We've got a port customer who wants driverless container carriers to shuttle boxes between the quay cranes and the stacks, day and night, outdoors in salt air. No cab and no lift: cranes load and unload a flat deck. It has to take 60 t as two 20 ft ISO boxes, or 40 t in a single 20, 40 or 45 ft one. Cranes put boxes down as much as 100 mm off to the side, and a box must stay put in a 0.6 g jolt lengthwise. Keep the loading height under 1.9 m, length under 16.5 m, width under 3.4 m when running straight, empty mass under 30 t and ground clearance over 180 mm.

It should do 5 m/s either way, start fully laden on a 3% slope, and stop from top speed within 20 m. It has to turn inside a 12 m radius and also shift sideways without turning. The paving is rough, so one wheel may sit 75 mm lower than the rest. It must see obstacles ahead, stop if it touches one, and have stop buttons at every corner. The terminal has transponders buried in the ground, a radio network and a diesel robot with a dry-break nozzle that works from the vehicle's right. Fuel should last 48 hours at about 20 l/h. A dead one gets towed laden from either end, and the tug may drag it sideways with 60 kN.

We'd build 30 a year, and I want the build cost near €400,000. We're a normal heavy-vehicle builder: cutting, bending, welding, machining and paint in house, with foundries, forges, gear shops, moulders, electronics houses and the usual hydraulics and engine suppliers around us.

## Design

## What 60 t on four tyres means

I size at the mass limit: 60 + 30 = 90 t.

- **Tyre:** 90 t × 9.81 / 4 = 221 kN.
- **Box corner:** a 40 t box puts 98 kN on each corner.
- **Jolt:** 40 t × 0.6 g on two stops = 118 kN each.
- **Starting:** 2% rolling resistance plus 3% slope takes 0.05 × 883 = 44 kN.
- **Fuel:** 48 h × 20 l/h = 960 l.

## Where the load can run

Tyre tops stand at about 1,580 mm and the deck's underside at 1,658, so no deep beam fits over a wheel. The load runs inward instead, through outriggers to two box girders 380 mm either side of the centreline.

| Choice | Taken | Alternative | Why it loses |
|---|---|---|---|
| Frame | Two middle girders, about 500 deep | Beams under the box corners | Even with the deck at 1.9 m, about 250 mm remains over a rocking tyre. Half the depth doubles the flange force, and the load rides 200 mm higher |
| Steering | Both axles, 35° | Front axle only | The front corner sweeps 18 m, against 12 allowed |
| Ground contact | Front axle rocks ±2° | Both axles fixed | Loaded tyres flatten by only 32 mm. A 75 mm dip changes each by 19 mm, or 58% of its load |
| Drive | Pump and motor for each axle | Reversing gearbox and propeller shafts | Shafts need the space under the girders and must follow a rocking axle; hoses bend |
| Final reduction | Planetary stage in each hub | All of it in the axle | Half-shafts would carry 11.4 kN m; the bought ones are rated 4.0 |

A 40 t box of 45 ft that bears on its end corners loads the overhangs most, and bends each girder by 98 kN × 2.36 m = 231 kN m. With a 210 mm strip of deck as its top flange, the section's modulus is about 2.15 million mm³, which gives 107 MPa. A hard landing that doubles this to 214 MPa stays under the 355 of S355. But the welds are loaded day and night, and their fatigue is still to be worked out.

## Catching and holding the boxes

Flared guides stand 2,480 mm apart for a 2,438 mm box. They lean out by more than 130 mm, so a box 100 mm off slides in.

Lengthwise, fixed end guides hold a 45 ft box, and the outer ends of two 20 ft boxes. Twelve sprung stops serve the others, and a box landing over a stop presses it into the deck. Each stop's face is an arc about its pivot, so a push on it cannot fold it. Its M20 bolt sees 118 kN / (2 × 314 mm²) = 188 MPa in double shear.

## Drive, brakes and steering

**Drive.** A 260 kW diesel turns two travel pumps and a steering pump. Each axle's motor gives 5,400 N m at the differential. The hubs multiply by 80/19, so each wheel gets 11.4 kN m. Four wheels pull 4 × 11.4 / 0.775 = 59 kN against the 44 needed. Swivelled back to 105 cm³, a motor takes 234 l/min at 6 m/s, which its 125 cm³ pump gives at about 1,900 rpm. At 400 bar the motor loads a half-shaft with 1,019 × 43/6 / 2 = 3,650 N m. But the parking brake holds up to 1,400 × 43/6 / 2 = 5,020 before it slips, so a knock on a parked vehicle can overload the shaft. It needs a weaker brake or a stronger shaft.

**Stopping.** Four 20 kN m disc brakes give 80 / 0.775 = 103 kN. That slows 90 t at 1.15 m/s², so it stops from 6 m/s in 15.7 m. Half a second of delay adds 3 m.

**Steering.** One 140/80 cylinder moves each axle. At inner lock and 200 bar its weaker side pulls 207 kN on a 0.234 m lever, or 48 kN m; the pump's full 250 bar gives 60. With friction of 0.7 on a mean patch radius of 0.15 m, two tyres need about 46 to twist, and 3 more to roll round their kingpins. That margin is thin: 200 bar falls short, and 250 must also overcome friction in the loaded kingpins, not yet reckoned. If it can't, the cylinders need a larger bore.

**Kingpins.** The wheel's centre stands 370 mm outside the kingpins, whose bushes are 338 apart. Each 95 mm pin takes 221 × 370 / 338 = 242 kN, or 34 MPa on its bush, which is rated 140.

**Rocking.** Rubber buffers touch at 2°. They only cushion; at 2.2° the axle lands on steel. The rear axle is held level by solid seats.

## Pieces, and what 30 a year allows

At this volume the frame is cut plate, with no dies or large castings. Forging dies pay only where much metal would be lost: a spindle weighs about 54 kg, but its 290 mm bar would weigh 165, and we need 120 a year.

| Pieces | Material | Process | What it asks of the shape |
|---|---|---|---|
| Outriggers, cross plates, decks, ribs | S355 | Laser cut, welded | Flat outlines, 20 mm at most |
| Girder flanges, pads, stops, towing lugs and their gussets | S355 | Plasma cut | Flat, 25 to 30 mm |
| Pedestals, axle ears, axle seats | S355 | Flame cut | Simple blocks; ears are faced and bored after welding |
| Guides, end plates | S355 | Laser cut, bent | One thickness, wide radii |
| Tanks, cabinet, bumper bars | S235 | Laser cut, bent, welded | Open sections closed by flat plates |
| Skid rails and posts | S355 | Sawn square tube | Straight lengths |
| Knuckles | Cast steel | Sand cast, machined | Draft; an arm on both ears, so one pattern serves left and right |
| Hubs | Ductile iron | Sand cast, machined | Cored bore, seats ground in one chucking |
| Spindles, ring holders | 42CrMo4 | Forged, turned | Stepped round bodies |
| Kingpins, ring gears | 42CrMo4 | Turned, hardened | Ground seats |
| Suns, planets | 16MnCr5 | Hobbed, case hardened | Spur teeth |

Engine, pumps, motors, bevel drives, half-shafts, parking brakes, calipers, cylinders, bearings, wheels and most electronics are bought.

## Lines to axles that move

Two 38 mm hoses feed each motor, with bends where the axle rocks. Brake hoses leave each knuckle over its kingpin, so steering mostly twists them. Cables pass the outriggers through grommets below the deck. The 24 V cabinet hangs on the left and both tanks on the right. A bus node at each end gathers lamps, buttons, sensors and scanner.

## Putting it together and getting at it

The frame is welded and painted first. Axles, complete but for their wheels, come up from below, and so does the power pack, on a skid held by twelve M20 bolts. Then come stops, tanks, cabinet, bumpers and lamps. Hoses and cables are laid before the wheels go on, and the guides are bolted down last. A deck hatch opens over the engine and its header tank. The cabinet opens from the ground.

## Verdict on each target

| Target | Verdict |
|---|---|
| 60 t, or 40 t in one box | Girders met by calculation, but for fatigue; the tyre maker must confirm 221 kN at 5 m/s, or a stronger tyre is needed; the whole frame to be tested |
| 20, 40 and 45 ft boxes | Met; 22 mm free at each end of a 45 ft box |
| 100 mm off sideways | Met: play and flare catch 21 + 130 = 151 mm |
| 0.6 g jolt | Not met. Stop bolts hold a steady push at 188 MPa, but boxes can slide first, a 20 ft one by up to 107 mm, and strike with up to 236 kN × 0.107 m = 25 kJ. Stops and end guides need buffers made for such blows, set behind them so that a 45 ft box still fits, though boxes then shift further; full restraint to be tested |
| Loading height, length | Met: 1,700 and 14,800 mm |
| Width | Met: 3,003 mm over the door locks, wheels straight. At full lock the tyres swing out about 0.3 m a side |
| Empty mass | Met: 25 t |
| Ground clearance | Met: 210 mm under the skirts |
| 5 m/s, 3% start | Met by calculation: the drive reaches 6 m/s, 59 kN |
| Stop in 20 m | Met by calculation: the controls are to hold it to 5 m/s, which gives 25 / (2 × 1.15) + 2.5 = 13 m with delay on the level, and 25 / (2 × 0.85) + 2.5 = 17 m down a 3% slope; to be tested. From the 6 m/s that the drive can reach, the slope would take 36 / (2 × 0.85) + 3 = 24 m |
| 12 m radius | Met: about 10.5 m at the bumper corner |
| Sideways travel | Met: both axles steer alike; at 15° the wheels of an axle differ by 0.9°, which costs some tyre wear |
| 75 mm dip | Met: 2° over a 2,460 mm track is 86 mm |
| Obstacles, touch, buttons | A 30 m scanner and a bumper at each end, four buttons; to be tested. The bumper gives only 100 mm, so at speed the scanner must do the work. Anyone it misses is run over, so the lanes must be fenced, with gates that stop the vehicles |
| Transponders, radio, fuel robot | Provided for at both ends and on the right side; to be tested on site |
| 48 h of fuel | Met narrowly at 20 l/h: about 1,090 l; filled to 95%, some 975 l lie above the outlet, against 960. That allows 20.3 l/h at most; consumption must be measured, and the tank enlarged if it is higher |
| Towing, 60 kN sideways | Not met. One lug alone holds the 60 kN by calculation: its plate and gussets, both 30 mm, see up to 213 MPa, where gussets of 15 mm would see 410, more than S355 bears. The gussets are welded to the girder through their full thickness. But a dead vehicle has no pump to steer it, and skidding an axle round a bend takes 0.7 × 442 = 309 kN. It needs an electric steering pump, still to be sized, and a hand control for the steering valves, both fed by its own or the tug's battery; towing round bends is to be tested |
| Salt air | Painted steel, zinc-plated screws; coatings fit for sea air must be chosen for both; to be tested |
| €400,000 | Not costed. Cut plate, one knuckle pattern, forged spindles and bought drive units serve it; quotes and shop hours must be added up before release |

Laden steering at a standstill is the weakest point, and I would test it first.

The model that follows has no buffers behind its box stops and end guides, no electric steering pump and no hand control. Next:

1. Recalculate and redraw box stops and end guides, and find room for the buffers, the extra pump and the hand control. Calculate weld fatigue and kingpin friction, and match parking brakes to half-shafts. Release waits for all of them.
2. Program the speed limit of 5 m/s and settle the fence with the port. The drawings needn't wait for these, but no vehicle runs without them.

design.py (build123d, millimetres) builds the pieces and their assembly, and ends with product, the parts list, where each made piece names the folder of its shop programs. Its other words: bodies: what moves as one, the first standing still; joins: how the copies of a body hold; joints: a tree, each at 0 in the pose drawn; stops: copies that meet at the end of a range; loops: pins that close a linkage; couples: gears, screws, belts and cables; rolls: how it runs on the floor; springs: their two ends; cables: drawn only; order: each copy with the way it comes from, and how far; show: about six seconds of the product at work; along: threaded on before the wire is fixed; carries: the load of its use; yearly: how many are made in a year; spec: the ratings, loads, sizes and flows of such a product; drives: what moves each axis; tools: tool points with their payload. Part 1 of 7:

FILE: design.py
"""Driverless container carrier, diesel-hydraulic, with two driven and steered axles.

x runs across the vehicle, y along it (front at +y), z up. Frame, ends and axles repeat by a half turn about z.
"""

import math

from build123d import *


# Vehicle
LENGTH, WIDTH, LOADING_Z = 14800, 3000, 1700
WHEELBASE, TYRE_R, ROCK = 8800, 775, 2
INNER_LOCK, OUTER_LOCK, CRAB = 38, 32.4, 15  # the two wheels of an axle that is steered by 35 degrees; the usual angle of crab travel
SIDE_X, AXLE_Y = WIDTH / 2, WHEELBASE / 2

# ISO 668 20 ft box with ISO 1161 corner castings
BOX_L, BOX_W, BOX_H = 6058, 2438, 2591
CASTING_L, CASTING_W, CASTING_H = 178, 162, 118
BOX_WAVE, BOX_WAVE_DEPTH, BOX_WAVES, BOX_WALL = 278, 36, 20, 6
BOX_FLOOR, BOX_SILL, BOX_HEADER, BOX_POST, BOX_DOOR_T = 20, 160, 120, 60, 50
BOX_RODS_X = (170, 610)

# Deck and edge beams
PAD_T, DECK_T = 30, 12
DECK_Z = LOADING_Z - PAD_T
UNDER_Z = DECK_Z - DECK_T
EDGE_T, EDGE_Z, EDGE_END_Y = 15, 1450, 5740
EDGE_X = SIDE_X - EDGE_T
NOTCH_LOW, NOTCH_HIGH, NOTCH_Z = 515, 255, 1640
BEAM_HOLES_Y, BEAM_HOLE_Z, BEAM_HOLE_D = (5050, 5460), 1630, 30  # two between each wheel and its skirt
EDGE_FLANGE_W, EDGE_FLANGE_T, EDGE_FLANGE_Y = 100, 12, 3750
BEAM_TAB_Y, BEAM_TAB_W, BEAM_TAB_H, BEAM_TAB_FOOT = -3720, 70, 260, 50
DECK_SEAMS_Y = (2270, 5300)
HATCH_W, HATCH_L, HATCH_Y, HATCH_R, HATCH_GAP, HATCH_LAP = 520, 1000, 1620, 60, 3, 45
HATCH_SCREWS = [(x, y) for x in (-238, 238) for y in (-400, 0, 400)]
HANDLE_W, HANDLE_L, HANDLE_DEPTH, HANDLE_Y = 150, 100, 24, 380

# Skirts and end housings
SKIRT_Y0, SKIRT_Y1, SKIRT_END_Y, SKIRT_FOOT_Y = 5990, 6840, 6890, 6500
SKIRT_KNEE_Z, SKIRT_HEEL_Z, SKIRT_Z = 1055, 490, 210
POST_W, POST_T, POST_FOOT_T, POST_DRAIN_D = 210, 10, 15, 30
POST_TOP_Z = EDGE_Z + EDGE_FLANGE_T - POST_FOOT_T  # a cap on each jacking post bears against an outrigger
NOSE_Y, NOSE_CUT, NOSE_Z, NOSE_T, NOSE_R, FLOOR_T = 7290, 400, 925, 12, 36, 10
NOSE_PATH = [(SIDE_X, NOSE_Y - NOSE_CUT + 9), (SIDE_X - NOSE_CUT + 9, NOSE_Y), (NOSE_CUT - SIDE_X - 9, NOSE_Y), (-SIDE_X, NOSE_Y - NOSE_CUT + 9)]
FRAME_END_Y, BULKHEAD_T = NOSE_Y - NOSE_T, 5
POST_PATH = [(0, SKIRT_Y1 - SKIRT_FOOT_Y), (-POST_W, SKIRT_Y1 - SKIRT_FOOT_Y), (-POST_W, 0), (0, 0)]

# Two box girders, with cross plates between them and outriggers to the edge beams
GIRDER_X, GIRDER_W, GIRDER_Z, WEB_T, FLANGE_W, FLANGE_T = 380, 180, 1160, 10, 210, 25
WEB_Z = GIRDER_Z + FLANGE_T
WEB_H = UNDER_Z - WEB_Z
INNER_X, OUTER_X = GIRDER_X - GIRDER_W / 2, GIRDER_X + GIRDER_W / 2
STATIONS_Y = (140, 1050, 2270, 2930, 5300, 5990, 6750)
LOAD_STATIONS_Y = (1050, 2930, 5990, 6750)  # under the corner castings of 20, 40 and 45 ft boxes
ENGINE_STATION_Y = 2270
RIB_T, DIAPHRAGM_T, OUTRIGGER_KNEE_X, OUTRIGGER_KNEE_Z = 20, 12, 880, 1400
WAY_X, WAY_Z, WAY_D, MIDDLE_WAY_Z, MIDDLE_WAY_D = (610, 790), 1520, 110, 1460, 200
FLOOR_WAY_Y, FLOOR_WAY_D = 7090, 60
TOW_Y, TOW_Z, TOW_R, TOW_HOLE, TOW_ROOT, TOW_T, TOW_GUSSET_T, TOW_GUSSET_Z = 6720, 480, 60, 50, 350, 30, 30, 560  # one lug bears 60 kN sideways
LUG_X, LUG_PITCH, LUG_HOLE_Z, LUG_W, LUG_T = (1050, 1275), 110, 1530, 180, 12

# Container guides: a flared plate with a lip, on ribs and a bolted base. They open to 2,480 for the 2,438 ISO width
GUIDE_X, GUIDE_END_Y, GUIDE_T, GUIDE_R, GUIDE_RIB_T, GUIDE_BASE_T = 1240, 6880, 12, 36, 15, 20
GUIDE_W, GUIDE_FLARE, GUIDE_FOOT, GUIDE_LIP_DROP, GUIDE_TALL, GUIDE_LOW = 255, 130, 80, 60, 395, 300
RIB_EYE = (130, 100, 40)  # a hole for a shackle in each rib: x, height, diameter
CORNER_GUIDE_Y, CORNER_GUIDE_L, CORNER_RIBS = 6335, 1070, (-425, 0, 425)
SHORT_GUIDE_Y, SHORT_GUIDE_L, SHORT_RIBS = 2945, 250, (-80, 80)
MIDDLE_GUIDE_L, MIDDLE_RIBS = 2120, (-850, -280, 280, 850)
END_GUIDE_X, END_GUIDE_L, END_BASE_X = 1155, 450, 1100
CORNER_BOLTS = [(x, s) for x in (150,) for s in (-330, -110, 110, 330)]
MIDDLE_BOLTS = [(x, s) for x in (150,) for s in (-700, -420, 420, 700)]
SHORT_BOLTS = [(x, 0) for x in (110, 200)]
PAD_X, PAD_LAND, TWIN_PAD_Y = 1030, 10, 770

# Folding end stops: the inner ones hold a 20 ft box in the middle, the outer ones a 40 ft box. A box that lies over a stop presses it into the deck
STOP_X, STOPS_Y, STOP_Z, STOP_T, STOP_REACH, STOP_FOLD, STOP_SUNK = 1130, (3550, 6610), 1600, 25, 478, 27, 12
# Two 20 ft boxes stand 1,600 apart, each between a pair of twin stops and the end guides. The box in the middle holds these stops down
TWIN_Y = 280
TWIN_PRESSED = STOP_FOLD - math.degrees(math.asin((LOADING_Z + BOX_FLOOR - STOP_Z) / STOP_REACH) - math.asin((LOADING_Z - STOP_SUNK - STOP_Z) / STOP_REACH))
# Each stop turns between two ribs, which span from outrigger to outrigger, or to a bearer beside the wheel. Those of a twin stop also bear the box's corner
STOP_RIB_R, STOP_RIB_END, TWIN_RIB_END, BEARER_H = 38, 55, 150, 80
STOP_RIB_BACK, STOP_RIB_REACH, TWIN_RIB_REACH = (length - RIB_T / 2 for length in (TWIN_Y - STATIONS_Y[0], STOPS_Y[0] - STATIONS_Y[3], STATIONS_Y[1] - TWIN_Y))
STOP_SLOT_W, STOP_HEEL, STOP_TAIL, STOP_LUG_T, STOP_PLAY, STOP_HOLE = 31, 70, 120, 15, 1, 20.5
STOP_SPRING_D, STOP_SPRING_WIRE, STOP_POST_D, STOP_POSTS_APART = 44, 6, 12, 440  # 800 N lifts a stop with over three times its weight
HOOK = (STOP_SPRING_WIRE + STOP_POST_D) / 2
STOP_SPRING_L = STOP_POSTS_APART + 2 * HOOK

# Bumpers
BUMPER_Z, BUMPER_H, BUMPER_T, BUMPER_R, BUMPER_CUT, BUMPER_X = 550, 315, 4, 15, 410, 1480
BUMPER_PATH = [(BUMPER_X, -BUMPER_CUT), (BUMPER_X - BUMPER_CUT, 0), (BUMPER_CUT - BUMPER_X, 0), (-BUMPER_X, -BUMPER_CUT)]
BUMPER_RIB_W, BUMPER_RIB_INSET = 90, 20
# Each bar hangs on two swing arms, which have the bolts and springs of the end stops. It gives way at 600 N, and by 100 mm.
# The springs hold it out up to 7.7 m/s2, where the hardest braking gives 4.1, or against 29 m/s of air
SWING_X, SWING_Y, SWING_Z, SWING, SWING_FRONT, SWING_BACK, SWING_TAIL = 750, FRAME_END_Y - (UNDER_Z - STOP_Z), 1440, 8, 38, 80, 300
SWITCH_Y, SWITCH_Z, SWITCH_GAP, SWITCH_TAB_T = SWING_Y + SWING_FRONT - 12, NOSE_Z - 35, 3, 10
HAND_HOLE_X, HAND_HOLE_Y = (500, 1000), (6880, 7030)
BACK_STOP_W, BACK_STOP_SCREWS = 140, [(-45, 18), (45, 18)]  # a strap under the floor ends each arm's swing
SHEET_R = 25  # inside radius of the 10 mm bends

# Lamps, stop buttons, antennas
LAMP_W, LAMP_H, LAMP_DEPTH, LAMP_Z, LAMP_SCREW_X = 300, 130, 30, (1455, 1250), 136
BUTTON_OFFSET, BUTTON_Z, BUTTON_SCREW_Y = 165, 1090, 42
BUTTON_GLAND, LEAD_Z, LEAD_HOLE = (-80, 25), 965, 20  # the lead leaves the box downward, and turns into the end housing
MARKER_Y, MARKER_Z, MARKER_SCREW_X, MARKER_TAB_T = 5560, 1385, 62, 6
ANTENNA_W, ANTENNA_L, ANTENNA_Y, ANTENNA_Z, ANTENNA_H = 2200, 580, 5910, 245, 185
ANTENNA_POST_X, ANTENNA_POST_Y, ANTENNA_FOOT_T, ANTENNA_BOLT_Y = 1000, 5800, 12, 220
RADIO_Y, NODE_Z, NODE_SCREW_X = 7100, 1330, 165
RADIO_D, RADIO_PCD, RADIO_FOOT_T = 170, 140, 12
SCANNER_Y, SCANNER_Z, SCANNER_W, SCANNER_H, SCANNER_DEPTH = 6930, 330, 160, 200, 160  # it looks out under the bumper
SCANNER_SCREWS = [(x, y) for x in (-95, 95) for y in (40, 160)]

# Switch cabinet on the left, fuel and oil tanks on the right: all hang from the outriggers
HUNG_Z, BELLY_Z = 1375, 280
CABINET_L, CABINET_X, CABINET_DEPTH, CABINET_T, CABINET_WALL_T, CABINET_LIP, CABINET_R = 3200, 900, 570, 3, 4, 60, 4
CABINET_H = HUNG_Z - BELLY_Z
CABINET_PATH = [(CABINET_DEPTH, CABINET_H - CABINET_LIP), (CABINET_DEPTH, CABINET_H), (0, CABINET_H), (0, 0), (CABINET_DEPTH, 0), (CABINET_DEPTH, CABINET_LIP)]
DOOR_X, DOOR_RETURN, DOOR_GAP, DOOR_LIFT = SIDE_X - CABINET_X, 26, 7, 85
DOOR_PATH = [(DOOR_X - DOOR_RETURN, 0), (DOOR_X, 0), (DOOR_X, CABINET_H), (DOOR_X - DOOR_RETURN, CABINET_H)]
DOOR_RIB, DOOR_RIB_WALL, DOOR_RIB_Y, SILL_Y = 20, 2, 80, 40  # one tube serves the ribs, and the frame that the seal bears on
DOOR_RAIL, DOOR_RAIL_Y, HANGER_LEG = 40, 140, 60  # a rail along the door's lower edge; the cabinet's hangers reach down its back
SEAL_T, SEAL_W, SEAL_INSET = 9.5, 12, 8  # squeezed to 7
DOOR_HINGE = (DOOR_X - 12, CABINET_H + 13)
DOOR_HINGES, DOOR_LOCKS, DOOR_RIBS, LOCK_Y = (400, 1600, 2800), (800, 2400), (1070, 2130), 85
STAY_FOOT, STAY_HEAD, STAY_PIN, STAY_EYE_T, STAY_BOSS_L, STAY_BRACKET_T = (530, 240), (540, 770), 10, 9.6, 28, 8
STAY_PAD_D, STAY_PAD_T = 70, 25
STAY_SIDE = STAY_PIN / 2
STAY_INSET = CABINET_WALL_T + STAY_PAD_T + STAY_BOSS_L + STAY_SIDE
GLAND_X, GLANDS, GLAND_HOLE, GLAND_H = 160, range(1060, 2100, 90), 26, 30
PANEL_W, PANEL_H, PANEL_T, PANEL_GAP = 2800, 920, 4, 30
PANEL_BOSSES = [(x, y) for x in (-1350, 0, 1350) for y in (-210, 210)]
RAIL_L, RAIL_X, RAIL_ROWS, RAIL_SCREWS = 2000, -200, (-280, 0, 280), (-960, 0, 960)  # EN 60715 top-hat rail, 35 x 7.5
DUCT_L, DUCT_W, DUCT_H, DUCT_ROWS, DUCT_SCREWS, DUCT_PITCH = 2500, 60, 80, (-420, -140, 140, 420), (-1235, 1235), 50
DUCT_SLOT_L = 12  # the PVC ducts are slotted at their screws, for scatter and warmth
BOARD_W, BOARD_H, BOARD_T, BOARD_INSET, BOARD_X, BOARD_LIFT = 140, 90, 2.4, 6, 1000, 12
BOARD_PLUGS = {"supply": (-50, 38), "loads": (0, 38), "commands": (0, -38)}
BOARD_HOLES = [(sx * (BOARD_W / 2 - BOARD_INSET), sy * (BOARD_H / 2 - BOARD_INSET)) for sx in (-1, 1) for sy in (-1, 1)]
TANK_T, TANK_R, TANK_BOSS_D, TANK_BOSS_H, TANK_PORT_D, TANK_END_INSET = 5, 12, 70, 20, 30, 8
MANHOLE_D, MANHOLE_RING_D, MANHOLE_RING_T, MANHOLE_PCD, MANHOLE_BOLTS, MANHOLE_Y = 200, 280, 16, 248, 8, 200  # a cleaning cover on each end of each tank
MANHOLE_COVER_T, GASKET_T, GASKET_SQUEEZE = 8, 3, 0.5
FUEL_X, FUEL_DEPTH, FUEL_L, FILLER_D, FILLER_AT = 1165, 330, 3200, 110, (2550, 900)  # 1,090 litres
FUEL_OUTLET, FUEL_RETURN, FUEL_SENSOR, FUEL_VENT, FUEL_DRAIN = (2500, 60), (2380, 700), 1850, 600, 1400
# A baffle stands under each of the fuel tank's lugs, and two more between them. The tabs of all baffles pass through their tank's back, and are welded tight from outside
FUEL_BAFFLES_Y = [y + s * (RIB_T + LUG_T) / 2 for y, s in zip(STATIONS_Y[:4], (1, 1, -1, -1))] + [560, 1660]
TAB_L, TAB_PLAY, FUEL_TABS, OIL_TABS = 150, 0.5, (160, 420, 680, 940), (140, 370, 600)
OIL_X, OIL_DEPTH, OIL_L, OIL_Y, OIL_Z = 950, 500, 1400, -960, 650  # 480 litres
OIL_SENSOR, OIL_VENT, OIL_DRAIN, OIL_LEVEL, OIL_BAFFLE, VALVE_LENGTH = 550, 850, 1200, 560, 680, 90
SMALL_BORE, SMALL_PORTS, LARGE_BORE, LARGE_PORTS = 25, ((90, 80), (170, 80)), 50, ((300, 180), (800, 300))  # charge pumps; steering pump and return
LEAK_PORT = (1050, 430)  # case drain of the steering pump, beyond the baffle

# Open bay on the left: valves, accumulators and batteries on a shelf behind a guard rail
BAY_Y0, BAY_Y1, BAY_X, BAY_Z, BAY_RAIL, BAY_RAIL_WALL, BAY_HANGER_T, BAY_KNEE_X, SHELF_T = 480, 2975, 1080, 630, 50, 4, 10, 1270, 12
SHELF_Z = BAY_Z + BAY_RAIL + SHELF_T
# The hangers are welded to the ribs of the end stops. A brace from the shelf's rear edge to an outrigger takes starts and stops
BAY_RIB_X, BAY_TOP_X, BAY_BRACE_T, BAY_BRACE_FOOT, BAY_BRACE_TOP = STOP_X + STOP_T / 2 + STOP_PLAY + STOP_LUG_T, 1330, 12, 230, (1445, 1560)
SERVICE_Y, SERVICE_W, SERVICE_DEPTH, SERVICE_Z, SERVICE_H, ISOLATOR_Z = 930, 355, 70, 370, 1000, 1180
SERVICE_PATH = [(SERVICE_DEPTH, SERVICE_W), (0, SERVICE_W), (0, 0), (SERVICE_DEPTH, 0)]
BATTERY_X, BATTERY_Y, BATTERY_L, BATTERY_W, BATTERY_H = -1230, (820, 1480), 518, 276, 220  # EN 50342 size C
STRAP_W, STRAP_T, STRAP_FOOT, BATTERY_STOP_W, BATTERY_STOP_L = 50, 3, 55, 20, 200
CUSHION_T, CUSHION_SQUEEZE, CUSHION_L = 10, 2, 400
STRAP_X, STRAP_H = BATTERY_L / 2 + 0.25, BATTERY_H + CUSHION_T - CUSHION_SQUEEZE
STRAP_PATH = [(-STRAP_X - STRAP_FOOT, 0), (-STRAP_X, 0), (-STRAP_X, STRAP_H), (STRAP_X, STRAP_H), (STRAP_X, 0), (STRAP_X + STRAP_FOOT, 0)]
STRAP_SCREW_X = STRAP_X + 35
VALVE_X, VALVE_Y, VALVE_L, VALVE_W, VALVE_H = -1265, 2360, 900, 200, 150
VALVE_BOLTS = [(x, y) for x in (-70, 70) for y in (-475, 475)]
ACCUMULATORS_Y, FILTERS_Y = (120, 340), (-340, -110)

# Power pack on a skid under the girders
SKID_Y0, SKID_Y1, SKID_W, SKID_Z, SKID_T, SKID_TUBE, SKID_WALL = -1800, 2880, 880, 340, 15, 80, 6
SKID_TOP = SKID_Z + SKID_T
SKID_POSTS_Y, SKID_HEAD_L, SKID_HEAD_W, SKID_BOLT_Y = (-1700, 840, 2780), 240, 130, 85
ENGINE_Y, CRANK_Z, MOUNT_H, MOUNT_X, MOUNTS_Y = 950, 660, 60, 285, (280, 1130)
PUMP_L, PUMP_BOLT, PUMP_FLANGE_T = 380, 81, 25  # SAE D four-bolt flange
PUMP_LEAK, PUMP_FLUSH, PUMP_FILTER, STEERING_LEAK = (135, 80, 260), (135, -80, 175), (0, -125, 200), (100, 55, 118)
ENGINE_EXHAUST, ENGINE_AIR, CHARGE_X, CHARGE_Z, CHARGE_OUT_Y, CHARGE_IN_Y = (330, 330, 300), (640, -60, 300), 403, 410, 800, 1200
JACKET = 12  # insulation on manifold, turbine and bellows: its skin stays under 150 C
HEADER_Y, HEADER_Z, HEADER_L, HEADER_H, HEADER_DEPTH, HEADER_FOOT_T = 1890, 1465, 340, 210, 160, 6  # the header tank lies over the cylinder head, and is filled through the hatch
HEADER_SCREWS = [(x, y) for x in (-195, 195) for y in (-55, 55)]
RETURN_PORT_Y, RETURN_INLET, RETURN_OUTLET = -125, 130, -110
COOLER_Y, SILENCER_Y, AIR_FILTER_Y = 2560, -1250, -420
COOLER_BOLTS = [(x, y) for x in (-280, 280) for y in (-120, 120)]
SILENCER_INLET, AIR_OUTLET = (360, 440), (190, 440)
SILENCER_BOLTS = [(x, y) for x in (-210, 210) for y in (-280, 280)]
AIR_FILTER_BOLTS = [(-185, 0), (185, 0)]

# Axle housing: X across, Y toward the vehicle's end, Z up from the wheel centres
KINGPIN_X, AXLE_END_X, AXLE_END_T = 860, 640, 50
AXLE_BOX_X, COLLAR_FOOT, COLLAR_HALF_W, COLLAR_TOP, FIT_UP = AXLE_END_X - AXLE_END_T, 172, 200, 350, 1
AXLE_T, AXLE_R, AXLE_HALF_W, AXLE_HALF_H, BANJO_H, BANJO_FLAT, BANJO_FOOT, AXLE_LAND = 20, 60, 150, 190, 245, 170, 330, 10
BANJO_D, BANJO_PCD, BANJO_FLANGE_D, BANJO_BOLTS = 380, 430, 470, 8
AXLE_PATH = [(-AXLE_BOX_X, AXLE_HALF_H), (-BANJO_FOOT, AXLE_HALF_H), (-BANJO_FLAT, BANJO_H), (BANJO_FLAT, BANJO_H), (BANJO_FOOT, AXLE_HALF_H), (AXLE_BOX_X, AXLE_HALF_H)]
COVER_T, COVER_DISH, COVER_R0, COVER_R1, COVER_BEND = 4, 45, 130, 185, 12
FACING = 1.5  # what is milled off a welded plate to leave a true face
EAR_Z, BANJO_FACE = AXLE_HALF_H + AXLE_T, AXLE_HALF_W - FACING
EAR_T, EAR_R, EAR_W, EAR_ROOT_X, EAR_FACED, EAR_CORE, EAR_TAPPED = 100, 110, 280, 480, 100, 14, 32
PIN_D, PIN_FLANGE_D, PIN_FLANGE_T, PIN_PCD, BUSH_D, BUSH_L, WASHER_D, WASHER_T, DUST_CORD = 95, 170, 20, 136, 100, 75, 160, 5, 6
# The axle hangs in a cradle whose bushes stand 660 apart, so that drive and brakes add less than half to their load
PIVOT_Z, PIVOT_LUG_Y, PIVOT_LUG_R, PIVOT_LUG_W, PIVOT_LUG_T, CRADLE_T, HANGER_T, HANGER_TOP_Z = 380, 380, 90, 140, 100, 40, 40, 1490
PIVOT_SHIM_T, PIVOT_PLAY = 1.5, 0.25  # at each end of the cradle
PIVOT_L, PIVOT_CAP_D, PIVOT_CAP_T, PIVOT_SCREWS = 2 * (PIVOT_LUG_Y + PIVOT_PLAY + WASHER_T + PIVOT_SHIM_T + HANGER_T), 185, 15, [(-25, 0), (25, 0)]
BUFFER_X, BUFFER_D, BUFFER_H, BUFFER_GAP, PEDESTAL, PEDESTAL_WEB, PEDESTAL_T = 395, 100, 50, 15, 100, 100, 15
PEDESTAL_Z = TYRE_R + EAR_Z + BUFFER_GAP + BUFFER_H
ROCK_SOLID, SHOULDER_LAP, SHOULDER_TIP, SHOULDER_R = 2.2, 25, 20, 20  # just past its buffer the axle meets steel, so that a tyre never reaches the deck
JIG_D = 8  # tooling holes, by which a casting or a weldment is held in its boring fixture
CYLINDER_JIG, KNUCKLE_JIG = [(-60, -120), (-140, -135)], [(115, -30), (180, 10), (180, 110), (115, 70), (-100, 80)]
LEVEL_PLUGS = [(-90, 0), (90, 0)]
RUN = 0.06  # play of a greased pin, taken off the pin
PRESS, TIGHT = 0.06, 0.09  # interference of a bearing or planet pin; of a wrapped bush or a bronze button
BUSH_SEAT = BUSH_D  # H7, to ISO 3547: a wrapped bush comes oversize, and closes to its bore in this seat
GREASE_D, GREASE_CORE, GREASE_OUTLET, GREASE_THREAD, GREASE_Z, KNUCKLE_GREASE = 8, 6.8, 5, 12, 40, 225
END_PLAY = 0.1
HANGER_Y = (PIVOT_L - HANGER_T) / 2

# Steering: the arms splay outward, so that in any curve both wheels run within 1.5 degrees of their circles. In crab travel they differ by 0.9
ARM_OUT = 80
LINK_X = KINGPIN_X + ARM_OUT
ARM, ARM_Z, EYE_R, EYE_T, LINK_PIN_D, LINK_HEAD_T = 330, 157, 70, 50, 60, 10
EYE_BEARING_D, EYE_BEARING_L, EYE_RING_L = 90, 54, 36  # spherical plain bearing GEM 60
EYE_SEAT = EYE_BEARING_D - PRESS
FORK_R, FORK_HALF, FORK_THROAT, FORK_L, FORK_GAP = 55, 60, 150, 200, EYE_BEARING_L + 0.4
ANCHOR_X, ANCHOR_ROOT_X = -200, (-580, -250)
CYLINDER_BORE, CYLINDER_ROD, CYLINDER_STROKE, PISTON_L, CYLINDER_CAP, CYLINDER_R = 140, 80, 390, 80, 130, 83
CYLINDER_PORTS, CYLINDER_PORT_R, PISTON_STRAIGHT = (170, 570), 100, 194
TIE_D, TIE_WALL, KEEPER_D, KEEPER_T = 70, 18, 80, 8
TIE_THREAD, TIE_PITCH, TIE_SHANK, TIE_GAP, TIE_TAPPED = 36, 1.5, 100, 35, 85  # half a turn of a fork sets the toe by 0.13 degrees
SENSOR_ARM, SENSOR_H = 140, 50

# Final drive, along -Y from the axle
BEVEL_RATIO, BEVEL_NOSE_Y, BRAKE_L, MOTOR_L, MOTOR_FLANGE_D, MOTOR_PCD, MOTOR_PORT_X = 43 / 6, 430, 130, 390, 260, 224, 60
BYPASS_X, BYPASS_D = 150, 44  # solenoid of the valve that lets the motor freewheel
BRAKE_SCREWS, BRAKE_GRIP, PINION_NUT_L = 15, 25, 20  # angle of the first screw
SPLINE_D, SPLINE_ROOT, SPLINE_W, SPLINES = 46, 42, 8, 8  # ISO 14, 8 x 42 x 46
SIDE_GEAR_X, SIDE_GEAR_L, SIDE_GEAR_D = 45, 75, 90
JOURNAL_D, NEEDLE_D, NEEDLE_L, LIP_SEAL_L, SHAFT_D = 60, 72, 35, 8, 50
NEEDLE_SEAT = NEEDLE_D - PRESS
CROSS_Z, CROSS_R, CROSS_PIN_D, YOKE_EAR_R, YOKE_EAR_T, YOKE_THROAT, YOKE_BACK = 42, 55, 30, 21, 18, 76, 104  # double Cardan joint
PLUNGE = 6  # room for the inner shaft, which slides 4.8 into its side gear at full lock

# Wheel end: z runs outward along the wheel's axis from the kingpin
KNUCKLE_HALF = EAR_Z + FACING - WASHER_T - END_PLAY
KNUCKLE_GAP, KNUCKLE_R, KNUCKLE_WEB, KNUCKLE_FACE, KNUCKLE_W, KNUCKLE_FILLET, DRAFT = 128, 95, 110, 170, 150, 15, 1.2
EYE_FACE, EYE_STEP_Y = ARM_Z + EYE_T / 2, 205
BRIDGE_Y, SOLE_Y, BRIDGE_T, TONGUE_W, TONGUE_L, BRIDGE_JIG = 110, 150, 30, 190, 25, [(x, 160) for x in range(-77, 78, 22)]
PILOT_D, PILOT_L, SPINDLE_FLANGE_D, SPINDLE_FLANGE_T, SPINDLE_PCD, SPINDLE_BORE = 140, 15, 290, 35, 245, 64
SEAL_D, SEAL_L, BEARING_D, BEARING_OD, BEARING_L, CUP_L = 200, 18, 170, 260, 57, 43  # tapered roller bearing 32034 X
HUB_Z0, INNER_BEARING_Z, HUB_Z1, HUB_D, HUB_FLANGE_D, HUB_FLANGE_T, HUB_WAIST_D = 230, 250, 440, 310, 530, 35, 236
WHEEL_SPIGOT_D, WHEEL_SPIGOT_L, HUB_RECESS, HUB_SHOULDER_D = 400, 25, 5, 384
STUD_D, STUD_L, STUD_PCD, STUDS, DRUM_PCD, DRUM_SCREWS = 22, 90, 475, 12, 345, 12  # studs M22 x 1.5 for nuts to DIN 74361
DRUM_D, DRUM_WALL, DRUM_SPIGOT_D, DRUM_SPIGOT_L, CAP_SPIGOT_D = 380, 35, 368, 6, 322  # hollow bar
# The ring holder is splined on the spindle and carries the outer bearing; a lock nut draws it against a shim
HOLDER_Z, HOLDER_MODULE, HOLDER_TEETH, HOLDER_BORE, HOLDER_SPLINE_Z, HOLDER_FLOOR = 376, 3, 43, 124, (415, 445), 12
HOLDER_TIP_D, HOLDER_NECK_D, HOLDER_NECK_L = HOLDER_MODULE * (HOLDER_TEETH + 2), 121, 25
NUT_THREAD, NUT_PITCH, NUT_D, NUT_T, NUT_RELIEF_D, NUT_RELIEF_L = 120, 2, 155, 20, 117, 5
SPINDLE_END_Z = HUB_Z1 + HOLDER_FLOOR + NUT_T + 1
SHIM_T = 1  # nominal: it is picked to give the hub's bearings 0.05 of end play
MODULE, SUN_TEETH, PLANET_TEETH, RING_TEETH, PLANETS, BACKLASH, RING_TIP_D = 4, 19, 21, 61, 4, 0.3, 238
PLANET_R = MODULE * (SUN_TEETH + PLANET_TEETH) / 2
OIL_PLUGS = [(118, 22.5), (118, 112.5)]  # filler and drain: radius, angle
HUB_RATIO = 1 + RING_TEETH / SUN_TEETH
RING_D, RING_Z, RING_L, RING_PCD, RING_SCREWS, RING_GRIP, SPLINE_PLAY, SUN_FLOAT = 296, 493, 80, 274, 16, 11.5, 0.15, 0.3
RING_PIN, DRUM_PIN, DRUM_PINS = (10, 24), (12, 36), 4  # spring pins to ISO 8752 stand between the screws: diameter, length
# The planet pins stand in the carrier and in a cheek, which four posts tie to it
CHEEK_Z, CHEEK_D, CHEEK_T, CHEEK_BORE, CHEEK_POST_D, CHEEK_POST_PCD = 475, 224, 20, 56, 36, 188
HOLDER_CUP_R, HOLDER_STEP_R, RING_PILOT_L = CHEEK_D / 2 + 2.5, RING_PCD / 2 - 11, 1.5
GEAR_Z, PLANET_L, PLANET_BORE, PLANET_PIN_D, PLANET_PIN_SEAT = 497.5, 75, 52, 45, 38
SUN_Z, SUN_L = CHEEK_Z + CHEEK_T + 0.2, 79
CAP_Z, CAP_FLANGE_T, CAP_T, CAP_BOSS_D, BUTTON_D, BUTTON_SEAT = 575, 20, 45, 290, 60, 6
CHEEK_GAP = CAP_Z - CHEEK_Z - CHEEK_T
DRUM_Z = HUB_Z1 + WHEEL_SPIGOT_L - HUB_RECESS
DRUM_L = CAP_Z + DRUM_SPIGOT_L - DRUM_Z

# A disc brake in each wheel, 20 kN m. They make every safety stop alone: laden from 5 m/s, with delay, in 13 m on the level and 17 m down a 3% slope, within the scanner's 30 m
DISC_Z, BRAKE_DISC_D, BRAKE_DISC_T, DISC_PCD, DISC_SCREWS, DISC_PLAY = 325, 500, 19.5, 350, 8, 0.6  # ground from 20 mm plate
BRACKET_T, BRACKET_BOLTS, BRACKET_THREAD = 30, [(s * x, y) for s in (-1, 1) for x, y in ((180, -55), (180, -112), (125, -118))], 36
CALIPER_R0, CALIPER_R1, CALIPER_ARC, CALIPER_L, CALIPER_PORT_R, CALIPER_PORT_L, CALIPER_BOLTS = 197, 290, 70, 186, 243, 50, (-27, -12, 12, 27)
CALIPER_Z = KNUCKLE_FACE + BRACKET_T

# Tyre 18.00 R 25 at its loaded radius, on a 25-13.00/2.5 rim
WHEEL_Z, TYRE_W, TREAD_DEPTH, LUGS = 370, 500, 45, 26
RIM_D, RIM_W, RIM_FLANGE_H, RIM_FLANGE_T, RIM_T, DISC_T = 635, 330, 62, 35, 17, 20

EDGE_BREAK, FINGER_HOLE = 0.5, 25  # cut edges that a hand meets are ground to a chamfer before they are painted
CLEAR = {4: 4.5, 6: 6.6, 8: 9, 10: 11, 12: 13.5, 16: 17.5, 20: 22}
HEX_HEAD = {8: (13, 5.3), 10: (16, 6.4), 12: (18, 7.5), 16: (24, 10), 20: (30, 12.5)}
CAP_HEAD = {4: 7, 6: 10, 8: 13, 10: 16, 12: 18, 16: 24, 20: 30}
CUT = Mode.SUBTRACT
BASE = (Align.CENTER, Align.CENTER, Align.MIN)


def polar(r, angle):
    return r * math.cos(math.radians(angle)), r * math.sin(math.radians(angle))


def bolt_circle(pcd, count, start=0.0):
    return [polar(pcd / 2, start + 360 * k / count) for k in range(count)]


def turned_by(point, angle):
    return polar(math.hypot(*point), math.degrees(math.atan2(point[1], point[0])) + angle)


def rectangle(x0, x1, y0, y1, r=0):
    return [(x0, y0, r), (x1, y0, r), (x1, y1, r), (x0, y1, r)]


def mirrored(half):
    """An outline that is symmetric about x = 0, from its right half."""
    return [*half, *((-c[0], *c[1:]) for c in reversed(half))]


def round_end(x, y, r):
    """In an outline: an arc about (x, y) that both neighbouring edges meet as tangents."""
    return x, y, r, "about"


def without_round_ends(corners):
    """The same outline, with two rounded corners for each round end."""
    turn = 1 if sum(a[0] * b[1] - a[1] * b[0] for a, b in zip(corners, corners[1:] + corners[:1])) >= 0 else -1

    def normal(a, b):
        ra, rb = (c[2] if len(c) == 4 else 0 for c in (a, b))
        return math.degrees(math.atan2(b[1] - a[1], b[0] - a[0]) - turn * math.acos((ra - rb) / math.dist(a[:2], b[:2])))

    plain = []
    for before, corner, after in zip(corners[-1:] + corners, corners, corners[1:] + corners[:1]):
        if len(corner) < 4:
            plain.append(corner)
            continue
        x, y, r, _ = corner
        first = normal(before, corner)
        step = turn * (turn * (normal(corner, after) - first) % 360) / 4
        plain += [(x + dx, y + dy, r) for dx, dy in (polar(r / math.cos(math.radians(step)), first + k * step) for k in (1, 3))]
    return plain


def outline(corners):
    """A face through (x, y) corners. A third number rounds that corner or, if negative, chamfers it."""
    corners = without_round_ends(list(corners))
    points, legs = [Vector(*c[:2]) for c in corners], []
    for k, (corner, point) in enumerate(zip(corners, points)):
        size = corner[2] if len(corner) > 2 else 0
        back, on = (points[k - 1] - point).normalized(), (points[(k + 1) % len(points)] - point).normalized()
        half = math.radians(back.get_angle(on)) / 2
        reach = size / math.tan(half) if size > 0 else -size
        middle = point + (back + on).normalized() * (size / math.sin(half) - size) if size > 0 else None
        legs.append((point + back * reach, middle, point + on * reach))
    edges = []
    for (start, middle, end), (following, _, _) in zip(legs, legs[1:] + legs[:1]):
        if (end - start).length > 1e-6:
            edges.append(Edge.make_line(start, end) if middle is None else Edge.make_three_point_arc(start, middle, end))
        if (following - end).length > 1e-6:
            edges.append(Edge.make_line(end, following))
    face = Face(Wire(edges))
    return face if face.normal_at().Z > 0 else -face


def offset_path(path, t):
    """The line that runs t to the left of a path."""
    ways = [(Vector(*b) - Vector(*a)).normalized() for a, b in zip(path, path[1:])]
    lefts = [Vector(-w.Y, w.X) for w in ways]
    mitres = [lefts[0], *((a + b) / (1 + a.dot(b)) for a, b in zip(lefts, lefts[1:])), lefts[-1]]
    return [(p[0] + t * m.X, p[1] + t * m.Y) for p, m in zip(path, mitres)]


def bend_angles(path):
    """The angle at each corner of a path; left is positive."""
    headings = [math.degrees(math.atan2(b[1] - a[1], b[0] - a[0])) for a, b in zip(path, path[1:])]
    return [(b - a + 180) % 360 - 180 for a, b in zip(headings, headings[1:])]


def bent_faces(path, t, r):
    """The two faces of a sheet that lies to the left of a path, as corners with their radii."""
    turns = [0, *bend_angles(path), 0]
    right = [(*p, (r + t * (a > 0)) * bool(a)) for p, a in zip(path, turns)]
    left = [(*p, (r + t * (a < 0)) * bool(a)) for p, a in zip(offset_path(path, t), turns)]
    return right, left


def block(x0, x1, y0, y1, z0, z1, r=0, mode=Mode.ADD):
    """Feature: a box between limits, its upright edges rounded."""
    extrude(Pos(0, 0, z0) * outline(rectangle(x0, x1, y0, y1, r)), z1 - z0, dir=(0, 0, 1), mode=mode)


def barrel(start, end, d, mode=Mode.ADD):
    """Feature: a cylinder from one point to another."""
    axis = Vector(*end) - Vector(*start)
    with Locations(Plane(origin=start, z_dir=axis)):
        Cylinder(d / 2, axis.length, align=BASE, mode=mode)


def bores(points, d, z0, z1):
    """Feature: upright holes."""
    with Locations(*[(x, y, z0) for x, y in points]):
        Cylinder(d / 2, z1 - z0, align=BASE, mode=CUT)


def lathe(profile, plane=Plane.XZ, axis=Axis.Z, mode=Mode.ADD):
    """Feature: a body of revolution from (radius, height) corners."""
    revolve(plane * outline(profile), axis, mode=mode)


def plate(shape, t, holes=(), windows=()):
    """A flat plate on z = 0 from its corners or diameter, with round holes (x, y, d) and windows."""
    with BuildPart() as part:
        with BuildSketch():
            if isinstance(shape, list):
                add(outline(shape))
            else:
                Circle(shape / 2)
            for window in windows:
                add(outline(window), mode=CUT)
            for x, y, d in holes:
                with Locations((x, y)):
                    Circle(d / 2, mode=CUT)
        extrude(amount=t)
    return part.part


def folded(path, t, r, width, holes=()):
    """A bent sheet, width along z. Holes are (leg, distance from the leg's first corner, z, d)."""
    right, left = bent_faces(path, t, r)
    with BuildPart() as part:
        extrude(outline(right + left[::-1]), width)
        for leg, along, z, d in holes:
            way = (Vector(*path[leg + 1]) - Vector(*path[leg])).normalized()
            centre, normal = Vector(*path[leg], z) + way * along, Vector(-way.Y, way.X)
            barrel(tuple(centre - normal), tuple(centre + normal * (t + 1)), d, CUT)
    return part.part


def dressed(piece, faces=(0, 1), windows=False, ends=()):
    """A plate or bent sheet with the outlines of its lower (0) and upper (1) face broken. windows: these and its large holes too. ends: a sheet's free ends, as points of its section."""
    with BuildPart() as part:
        add(piece)
        flat = part.faces().filter_by(Plane.XY).sort_by(Axis.Z)
        wires = [wire for k in faces for wire in (flat[k].wires() if windows else [flat[k].outer_wire()]) if wire.length > math.pi * FINGER_HOLE]
        upright = [edge for edge in part.edges().filter_by(Axis.Z) if any(math.dist(tuple(edge.center())[:2], end) < 0.01 for end in ends)]
        chamfer([edge for wire in wires for edge in wire.edges()] + upright, EDGE_BREAK)
    return part.part


def free_ends(path, t):
    return [side[k] for side in (path, offset_path(path, t)) for k in (0, -1)]


def turned(profile):
    with BuildPart() as part:
        lathe(profile)
    return part.part


def sleeve(bore, d, length, lead=1):
    return turned([(bore / 2, 0, -lead), (d / 2, 0, -lead), (d / 2, length, -lead), (bore / 2, length, -lead)])


def square_tube(size, wall, length):
    with BuildPart() as part:
        with BuildSketch():
            RectangleRounded(size, size, 2 * wall)
            RectangleRounded(size - 2 * wall, size - 2 * wall, wall, mode=CUT)
        extrude(amount=length)
    return part.part


def sized(points, d):
    return [(x, y, d) for x, y in points]


# ---------------------------------------------------------------- frame

def make_girder_flange():
    bolts = [(0, y + s * SKID_BOLT_Y) for y in SKID_POSTS_Y for s in (-1, 1)]
    drains = [(0, s * y) for y in (2000, 3800, 6400) for s in (-1, 1)]
    return dressed(plate(rectangle(-FLANGE_W / 2, FLANGE_W / 2, -FRAME_END_Y, FRAME_END_Y), FLANGE_T, sized(bolts, 20) + sized(drains, 40)))


def make_girder_web():
    return plate(rectangle(-FRAME_END_Y, FRAME_END_Y, 0, WEB_H), WEB_T)


def make_diaphragm():
    half = GIRDER_W / 2 - WEB_T
    return plate(rectangle(-half, half, 0, WEB_H, -20), DIAPHRAGM_T)


def make_cross_plate():
    node = [(s * NODE_SCREW_X, NODE_Z - WEB_Z) for s in (-1, 1)]
    return plate(rectangle(-INNER_X, INNER_X, 0, WEB_H, -20), RIB_T, [(0, MIDDLE_WAY_Z - WEB_Z, MIDDLE_WAY_D), *sized(node, 8)])


def make_outrigger():
    tip, tip_z = EDGE_X - OUTER_X, EDGE_Z + EDGE_FLANGE_T - WEB_Z
    corners = [(0, 0), (25, 0), (OUTRIGGER_KNEE_X - OUTER_X, OUTRIGGER_KNEE_Z - WEB_Z, 200), (tip - POST_W - 20, tip_z), (tip, tip_z), (tip, WEB_H, -20), (0, WEB_H, -20)]
    ways = [(x - OUTER_X, WAY_Z - WEB_Z) for x in WAY_X]
    lugs = [(x + s * LUG_PITCH / 2 - OUTER_X, LUG_HOLE_Z - WEB_Z) for x in LUG_X for s in (-1, 1)]
    return plate(corners, RIB_T, sized(ways, WAY_D) + sized(lugs, 16))


def make_edge_beam():
    depth, notch = DECK_Z - EDGE_Z, NOTCH_Z - EDGE_Z
    half = [(AXLE_Y - NOTCH_LOW, 0), (AXLE_Y - NOTCH_HIGH, notch, 60), (AXLE_Y + NOTCH_HIGH, notch, 60), (AXLE_Y + NOTCH_LOW, 0), (EDGE_END_Y - 100, 0), (EDGE_END_Y - 100, depth)]
    return dressed(plate(mirrored(half), EDGE_T, [(s * y, BEAM_HOLE_Z - EDGE_Z, BEAM_HOLE_D) for y in BEAM_HOLES_Y for s in (-1, 1)]), windows=True)


def make_edge_flange():
    return dressed(plate(rectangle(0, EDGE_FLANGE_W, -EDGE_FLANGE_Y, EDGE_FLANGE_Y), EDGE_FLANGE_T))


def make_beam_tab():
    """It hangs under the left edge beam, ahead of the rear wheel."""
    toe, instep = BEAM_TAB_W + BEAM_TAB_FOOT, BEAM_TAB_FOOT - BEAM_TAB_H
    return dressed(plate([(0, 0), (0, -BEAM_TAB_H, 15), (toe, -BEAM_TAB_H, 15), (toe, instep, 15), (BEAM_TAB_W, instep, 15), (BEAM_TAB_W, 0)], EDGE_T))


def make_skirt():
    corners = [(EDGE_END_Y - 100, DECK_Z, 0), (EDGE_END_Y - 100, EDGE_Z, 0), (EDGE_END_Y, EDGE_Z, 100), (SKIRT_Y0, SKIRT_KNEE_Z, 150), (SKIRT_Y0, SKIRT_HEEL_Z, 0),
               (SKIRT_FOOT_Y, SKIRT_Z, 0), (SKIRT_Y1, SKIRT_Z, 0), (SKIRT_Y1, NOSE_Z, 15), (SKIRT_END_Y, NOSE_Z, 0), (SKIRT_END_Y, DECK_Z, 0)]
    return dressed(plate([(y - SKIRT_Y1, z - SKIRT_Z, r) for y, z, r in corners], EDGE_T))


def make_jacking_post():
    return folded(POST_PATH, POST_T, SHEET_R, POST_TOP_Z - SKIRT_Z - POST_FOOT_T)


def make_jacking_foot():
    """It closes a post at both ends."""
    length = SKIRT_Y1 - SKIRT_FOOT_Y
    return plate([(0, 0), (0, length), (-POST_W - 10, length, 35), (-POST_W - 10, 0, 35)], POST_FOOT_T, [(-POST_W / 2, length / 2, POST_DRAIN_D)])


def make_tow_lug():
    top = GIRDER_Z - TOW_Z
    return dressed(plate([(TOW_R, top), (TOW_R - TOW_ROOT, top), round_end(0, 0, TOW_R)], TOW_T, [(0, 0, TOW_HOLE)]))


def make_tow_gusset():
    reach, depth = (FLANGE_W - TOW_T) / 2, GIRDER_Z - TOW_GUSSET_Z
    return plate([(0, 0, -15), (0, -depth), (25, -depth), (reach, -60), (reach, 0)], TOW_GUSSET_T)


def nose_corners(back_y):
    """The inside of an end housing in plan, from back_y to the end plate."""
    _, inside = bent_faces(NOSE_PATH, NOSE_T, NOSE_R)
    x, y, r = inside[1]
    return mirrored([(EDGE_X, back_y - NOSE_Y), (EDGE_X, x + y - EDGE_X - NOSE_Y), (x, y - NOSE_Y, r)])


def nose_fittings():
    """Holes in a cut corner: (distance from its middle toward the vehicle's side, z, d)."""
    lamps = [hole for z in LAMP_Z for hole in ((-LAMP_SCREW_X, z, 6), (0, z, 24), (LAMP_SCREW_X, z, 6))]
    return lamps + [(BUTTON_OFFSET, z, d) for z, d in ((LEAD_Z, LEAD_HOLE), (BUTTON_Z - BUTTON_SCREW_Y, 6), (BUTTON_Z + BUTTON_SCREW_Y, 6))]


def make_end_plate():
    middle = math.dist(*NOSE_PATH[:2]) / 2
    holes = [(leg, middle + way * s, z - NOSE_Z, d) for leg, way in ((0, -1), (2, 1)) for s, z, d in nose_fittings()]
    return dressed(folded([(x, y - NOSE_Y) for x, y in NOSE_PATH], NOSE_T, NOSE_R, DECK_Z - NOSE_Z, holes))


def make_end_floor():
    """The bumper's arms rest on the ends of its slots. These open into the hand holes, through which springs and lamp plugs are reached."""
    front, back = SWING_Y + SWING_FRONT - NOSE_Y, HAND_HOLE_Y[0] - NOSE_Y
    screws = [(s * SWING_X + x, HAND_HOLE_Y[1] + y - NOSE_Y, 10) for s in (-1, 1) for x, y in BACK_STOP_SCREWS]
    slots = [rectangle(x - STOP_SLOT_W / 2, x + STOP_SLOT_W / 2, back, front) for x in (-SWING_X, SWING_X)]
    hand_holes = [rectangle(*sorted(s * x for x in HAND_HOLE_X), *(y - NOSE_Y for y in HAND_HOLE_Y), 50) for s in (-1, 1)]
    return dressed(plate(nose_corners(SKIRT_Y1), FLOOR_T, [(0, FLOOR_WAY_Y - NOSE_Y, FLOOR_WAY_D), *screws], slots + hand_holes), windows=True)


def make_end_bulkhead():
    """The back of an end housing, slotted for the girders."""
    z0, top = NOSE_Z + FLOOR_T, UNDER_Z - NOSE_Z - FLOOR_T
    near, far, slot = GIRDER_X - FLANGE_W / 2 - 1, GIRDER_X + FLANGE_W / 2 + 1, GIRDER_Z - z0 - 1
    return plate(mirrored([(EDGE_X, 0), (EDGE_X, top), (far, top), (far, slot), (near, slot), (near, top)]), BULKHEAD_T, [(0, MIDDLE_WAY_Z - z0, MIDDLE_WAY_D)])


def stop_slot(x, y, grow=0):
    """The slot for an end stop whose pivot lies under (x, y)."""
    return rectangle(x - STOP_SLOT_W / 2 - grow, x + STOP_SLOT_W / 2 + grow, y - STOP_REACH - 4 - grow, y + STOP_HEEL + grow, 3)


def make_end_deck():
    radio = [(x, RADIO_Y - NOSE_Y + y, 6) for x, y in bolt_circle(RADIO_PCD, 4, 45)]
    return dressed(plate(nose_corners(DECK_SEAMS_Y[1]), DECK_T, [(0, RADIO_Y - NOSE_Y, 24), *radio], [stop_slot(x, STOPS_Y[1] - NOSE_Y) for x in (-STOP_X, STOP_X)]), faces=[1], windows=True)


def make_axle_deck():
    y0, y1 = DECK_SEAMS_Y
    return dressed(plate(rectangle(-EDGE_X, EDGE_X, 0, y1 - y0), DECK_T, windows=[stop_slot(x, STOPS_Y[0] - y0) for x in (-STOP_X, STOP_X)]), faces=[1], windows=True)


def hatch_corners(grow):
    return rectangle(-HATCH_W / 2 - grow, HATCH_W / 2 + grow, -HATCH_L / 2 - grow, HATCH_L / 2 + grow, max(HATCH_R + grow, 15))


def make_middle_deck():
    opening = [(x, y + HATCH_Y, r) for x, y, r in hatch_corners(HATCH_GAP)]
    slots = [[(x, s * y, r) for x, y, r in stop_slot(side, -TWIN_Y)] for side in (-STOP_X, STOP_X) for s in (-1, 1)]
    return dressed(plate(rectangle(-EDGE_X, EDGE_X, -DECK_SEAMS_Y[0], DECK_SEAMS_Y[0]), DECK_T, windows=[opening, *slots]), faces=[1], windows=True)


def make_hatch_ledge():
    return plate(hatch_corners(20), DECK_T, sized(HATCH_SCREWS, 10), [hatch_corners(-HATCH_LAP)])


def make_hatch():
    with BuildPart() as part:
        extrude(outline(hatch_corners(0)), DECK_T)
        for y in (-HANDLE_Y, HANDLE_Y):
            block(-HANDLE_W / 2, HANDLE_W / 2, y - HANDLE_L / 2, y + HANDLE_L / 2, 0, DECK_T, 15, CUT)
        with Locations(*[(x, y, DECK_T) for x, y in HATCH_SCREWS]):
            CounterSinkHole(CLEAR[10] / 2, 11.2, counter_sink_angle=90)
    return dressed(part.part)

def make_corner_pad():
    y0, y1 = CORNER_GUIDE_Y - CORNER_GUIDE_L / 2 - PAD_LAND, GUIDE_END_Y + GUIDE_W + PAD_LAND
    x0, x1 = END_GUIDE_X - END_GUIDE_L / 2 - PAD_LAND, GUIDE_X + GUIDE_W
    corners = [(PAD_X, y0), (x1, y0), (x1, GUIDE_END_Y + PAD_LAND), (GUIDE_X, y1), (x0, y1), (x0, GUIDE_END_Y - 100), (PAD_X, GUIDE_END_Y - 210)]
    bolts = [(GUIDE_X + x, CORNER_GUIDE_Y + s) for x, s in CORNER_BOLTS] + [(END_BASE_X + s, GUIDE_END_Y + x) for x, s in SHORT_BOLTS]
    slot = stop_slot(STOP_X - GUIDE_X, STOPS_Y[1] - CORNER_GUIDE_Y, 4)
    return dressed(plate([(x - GUIDE_X, y - CORNER_GUIDE_Y) for x, y in corners], PAD_T, [(x - GUIDE_X, y - CORNER_GUIDE_Y, 20) for x, y in bolts], [slot]), faces=[1], windows=True)


def make_short_pad():
    half = SHORT_GUIDE_L / 2
    return dressed(plate(rectangle(PAD_X - GUIDE_X, GUIDE_W, -half, half, 5), PAD_T, sized(SHORT_BOLTS, 20)), faces=[1])


def make_middle_pad():
    """A tongue at each end takes the inner corner of a twin box."""
    end = MIDDLE_GUIDE_L / 2 + PAD_LAND
    half = [(-PAD_LAND, TWIN_PAD_Y, 20), (PAD_X - GUIDE_X, TWIN_PAD_Y, 20), (PAD_X - GUIDE_X, end, 20), (GUIDE_W, end, 0)]
    return dressed(plate([*half, *((x, -y, r) for x, y, r in reversed(half))], PAD_T, sized(MIDDLE_BOLTS, 20)), faces=[1])


def make_axle_hanger():
    top, shoulder = HANGER_TOP_Z - TYRE_R - PIVOT_Z, WEB_Z + 15 - TYRE_R - PIVOT_Z
    corners = [(INNER_X, top), (-INNER_X, top), (-INNER_X, shoulder), (-INNER_X + 40, shoulder), round_end(0, 0, PIVOT_LUG_R + 10), (INNER_X - 40, shoulder), (INNER_X, shoulder)]
    return plate(corners, HANGER_T, [(0, 0, PIN_D), *sized(bolt_circle(PIN_PCD, 4, 45), 16)])


def make_pedestal():
    """It spreads the load of a buffer or seat to both webs of its girder. Its shoulder is the rocking axle's hard stop, on which the upper ear lands flat"""
    foot = PEDESTAL_Z + PEDESTAL_T
    top, middle, half = GIRDER_Z - foot, GIRDER_X - BUFFER_X, GIRDER_W / 2 + 5
    landed_ear = [turned_by((EAR_ROOT_X + s * SHOULDER_LAP, EAR_Z + EAR_T - PIVOT_Z), ROCK_SOLID) for s in (-1, 1)]
    throat, tip = [(x - BUFFER_X, TYRE_R + PIVOT_Z + z - foot) for x, z in landed_ear]
    shoulder = [(*throat, SHOULDER_R), tip, (tip[0], tip[1] + SHOULDER_TIP)]
    return plate([(-PEDESTAL / 2, 0), (PEDESTAL / 2, 0), *shoulder, (middle + half, top), (middle - half, top)], PEDESTAL_WEB)


def make_pedestal_plate():
    half = PEDESTAL / 2 + 8
    return plate(rectangle(-half, half, -half, half, 10), PEDESTAL_T, [(0, 0, 16)])


def make_axle_seat():
    """It holds the rear axle level in place of a buffer, and is shimmed tight when the axle is hung"""
    return plate(BUFFER_D, BUFFER_H + BUFFER_GAP)


def make_antenna_post():
    return square_tube(SKID_TUBE, SKID_WALL, UNDER_Z - ANTENNA_Z - ANTENNA_H - ANTENNA_FOOT_T)


def make_antenna_foot():
    half = ANTENNA_BOLT_Y + 35
    return plate(rectangle(-60, 60, -half, half, 15), ANTENNA_FOOT_T, [(0, s * ANTENNA_BOLT_Y, CLEAR[12]) for s in (-1, 1)])


def make_marker_tab():
    return plate(rectangle(-78, 78, -38, EDGE_Z + 60 - MARKER_Z, 6), MARKER_TAB_T, [(-MARKER_SCREW_X, 0, 6), (0, 0, 16), (MARKER_SCREW_X, 0, 6)])


def make_scanner_bracket():
    return plate(rectangle(-115, 115, 0, NOSE_Z - SCANNER_Z, -10), RIB_T, sized(SCANNER_SCREWS, 8))


def make_bay_hanger():
    foot, knee, rib, top = SIDE_X - BAY_X, BAY_KNEE_X - BAY_X, BAY_RIB_X - BAY_X, UNDER_Z - BAY_Z
    corners = [(0, 0), (foot, 0), (foot, BAY_RAIL + SHELF_T), (knee, OUTRIGGER_KNEE_Z - BAY_Z, 200), (BAY_TOP_X - BAY_X, top), (rib, top, -15), (rib, top / 2, 200), (0, BAY_BRACE_FOOT)]
    return dressed(plate(corners, BAY_HANGER_T))


def make_bay_brace():
    """The origin is at the hanger's foot."""
    reach, (low, high) = BAY_Y0 - BAY_HANGER_T - STATIONS_Y[0] - RIB_T / 2, (z - BAY_Z for z in BAY_BRACE_TOP)
    return plate([(0, 0), (0, BAY_BRACE_FOOT), (-reach, high), (-reach, low), (-40, 0)], BAY_BRACE_T)


def make_bay_rail():
    return square_tube(BAY_RAIL, BAY_RAIL_WALL, BAY_Y1 - BAY_Y0)
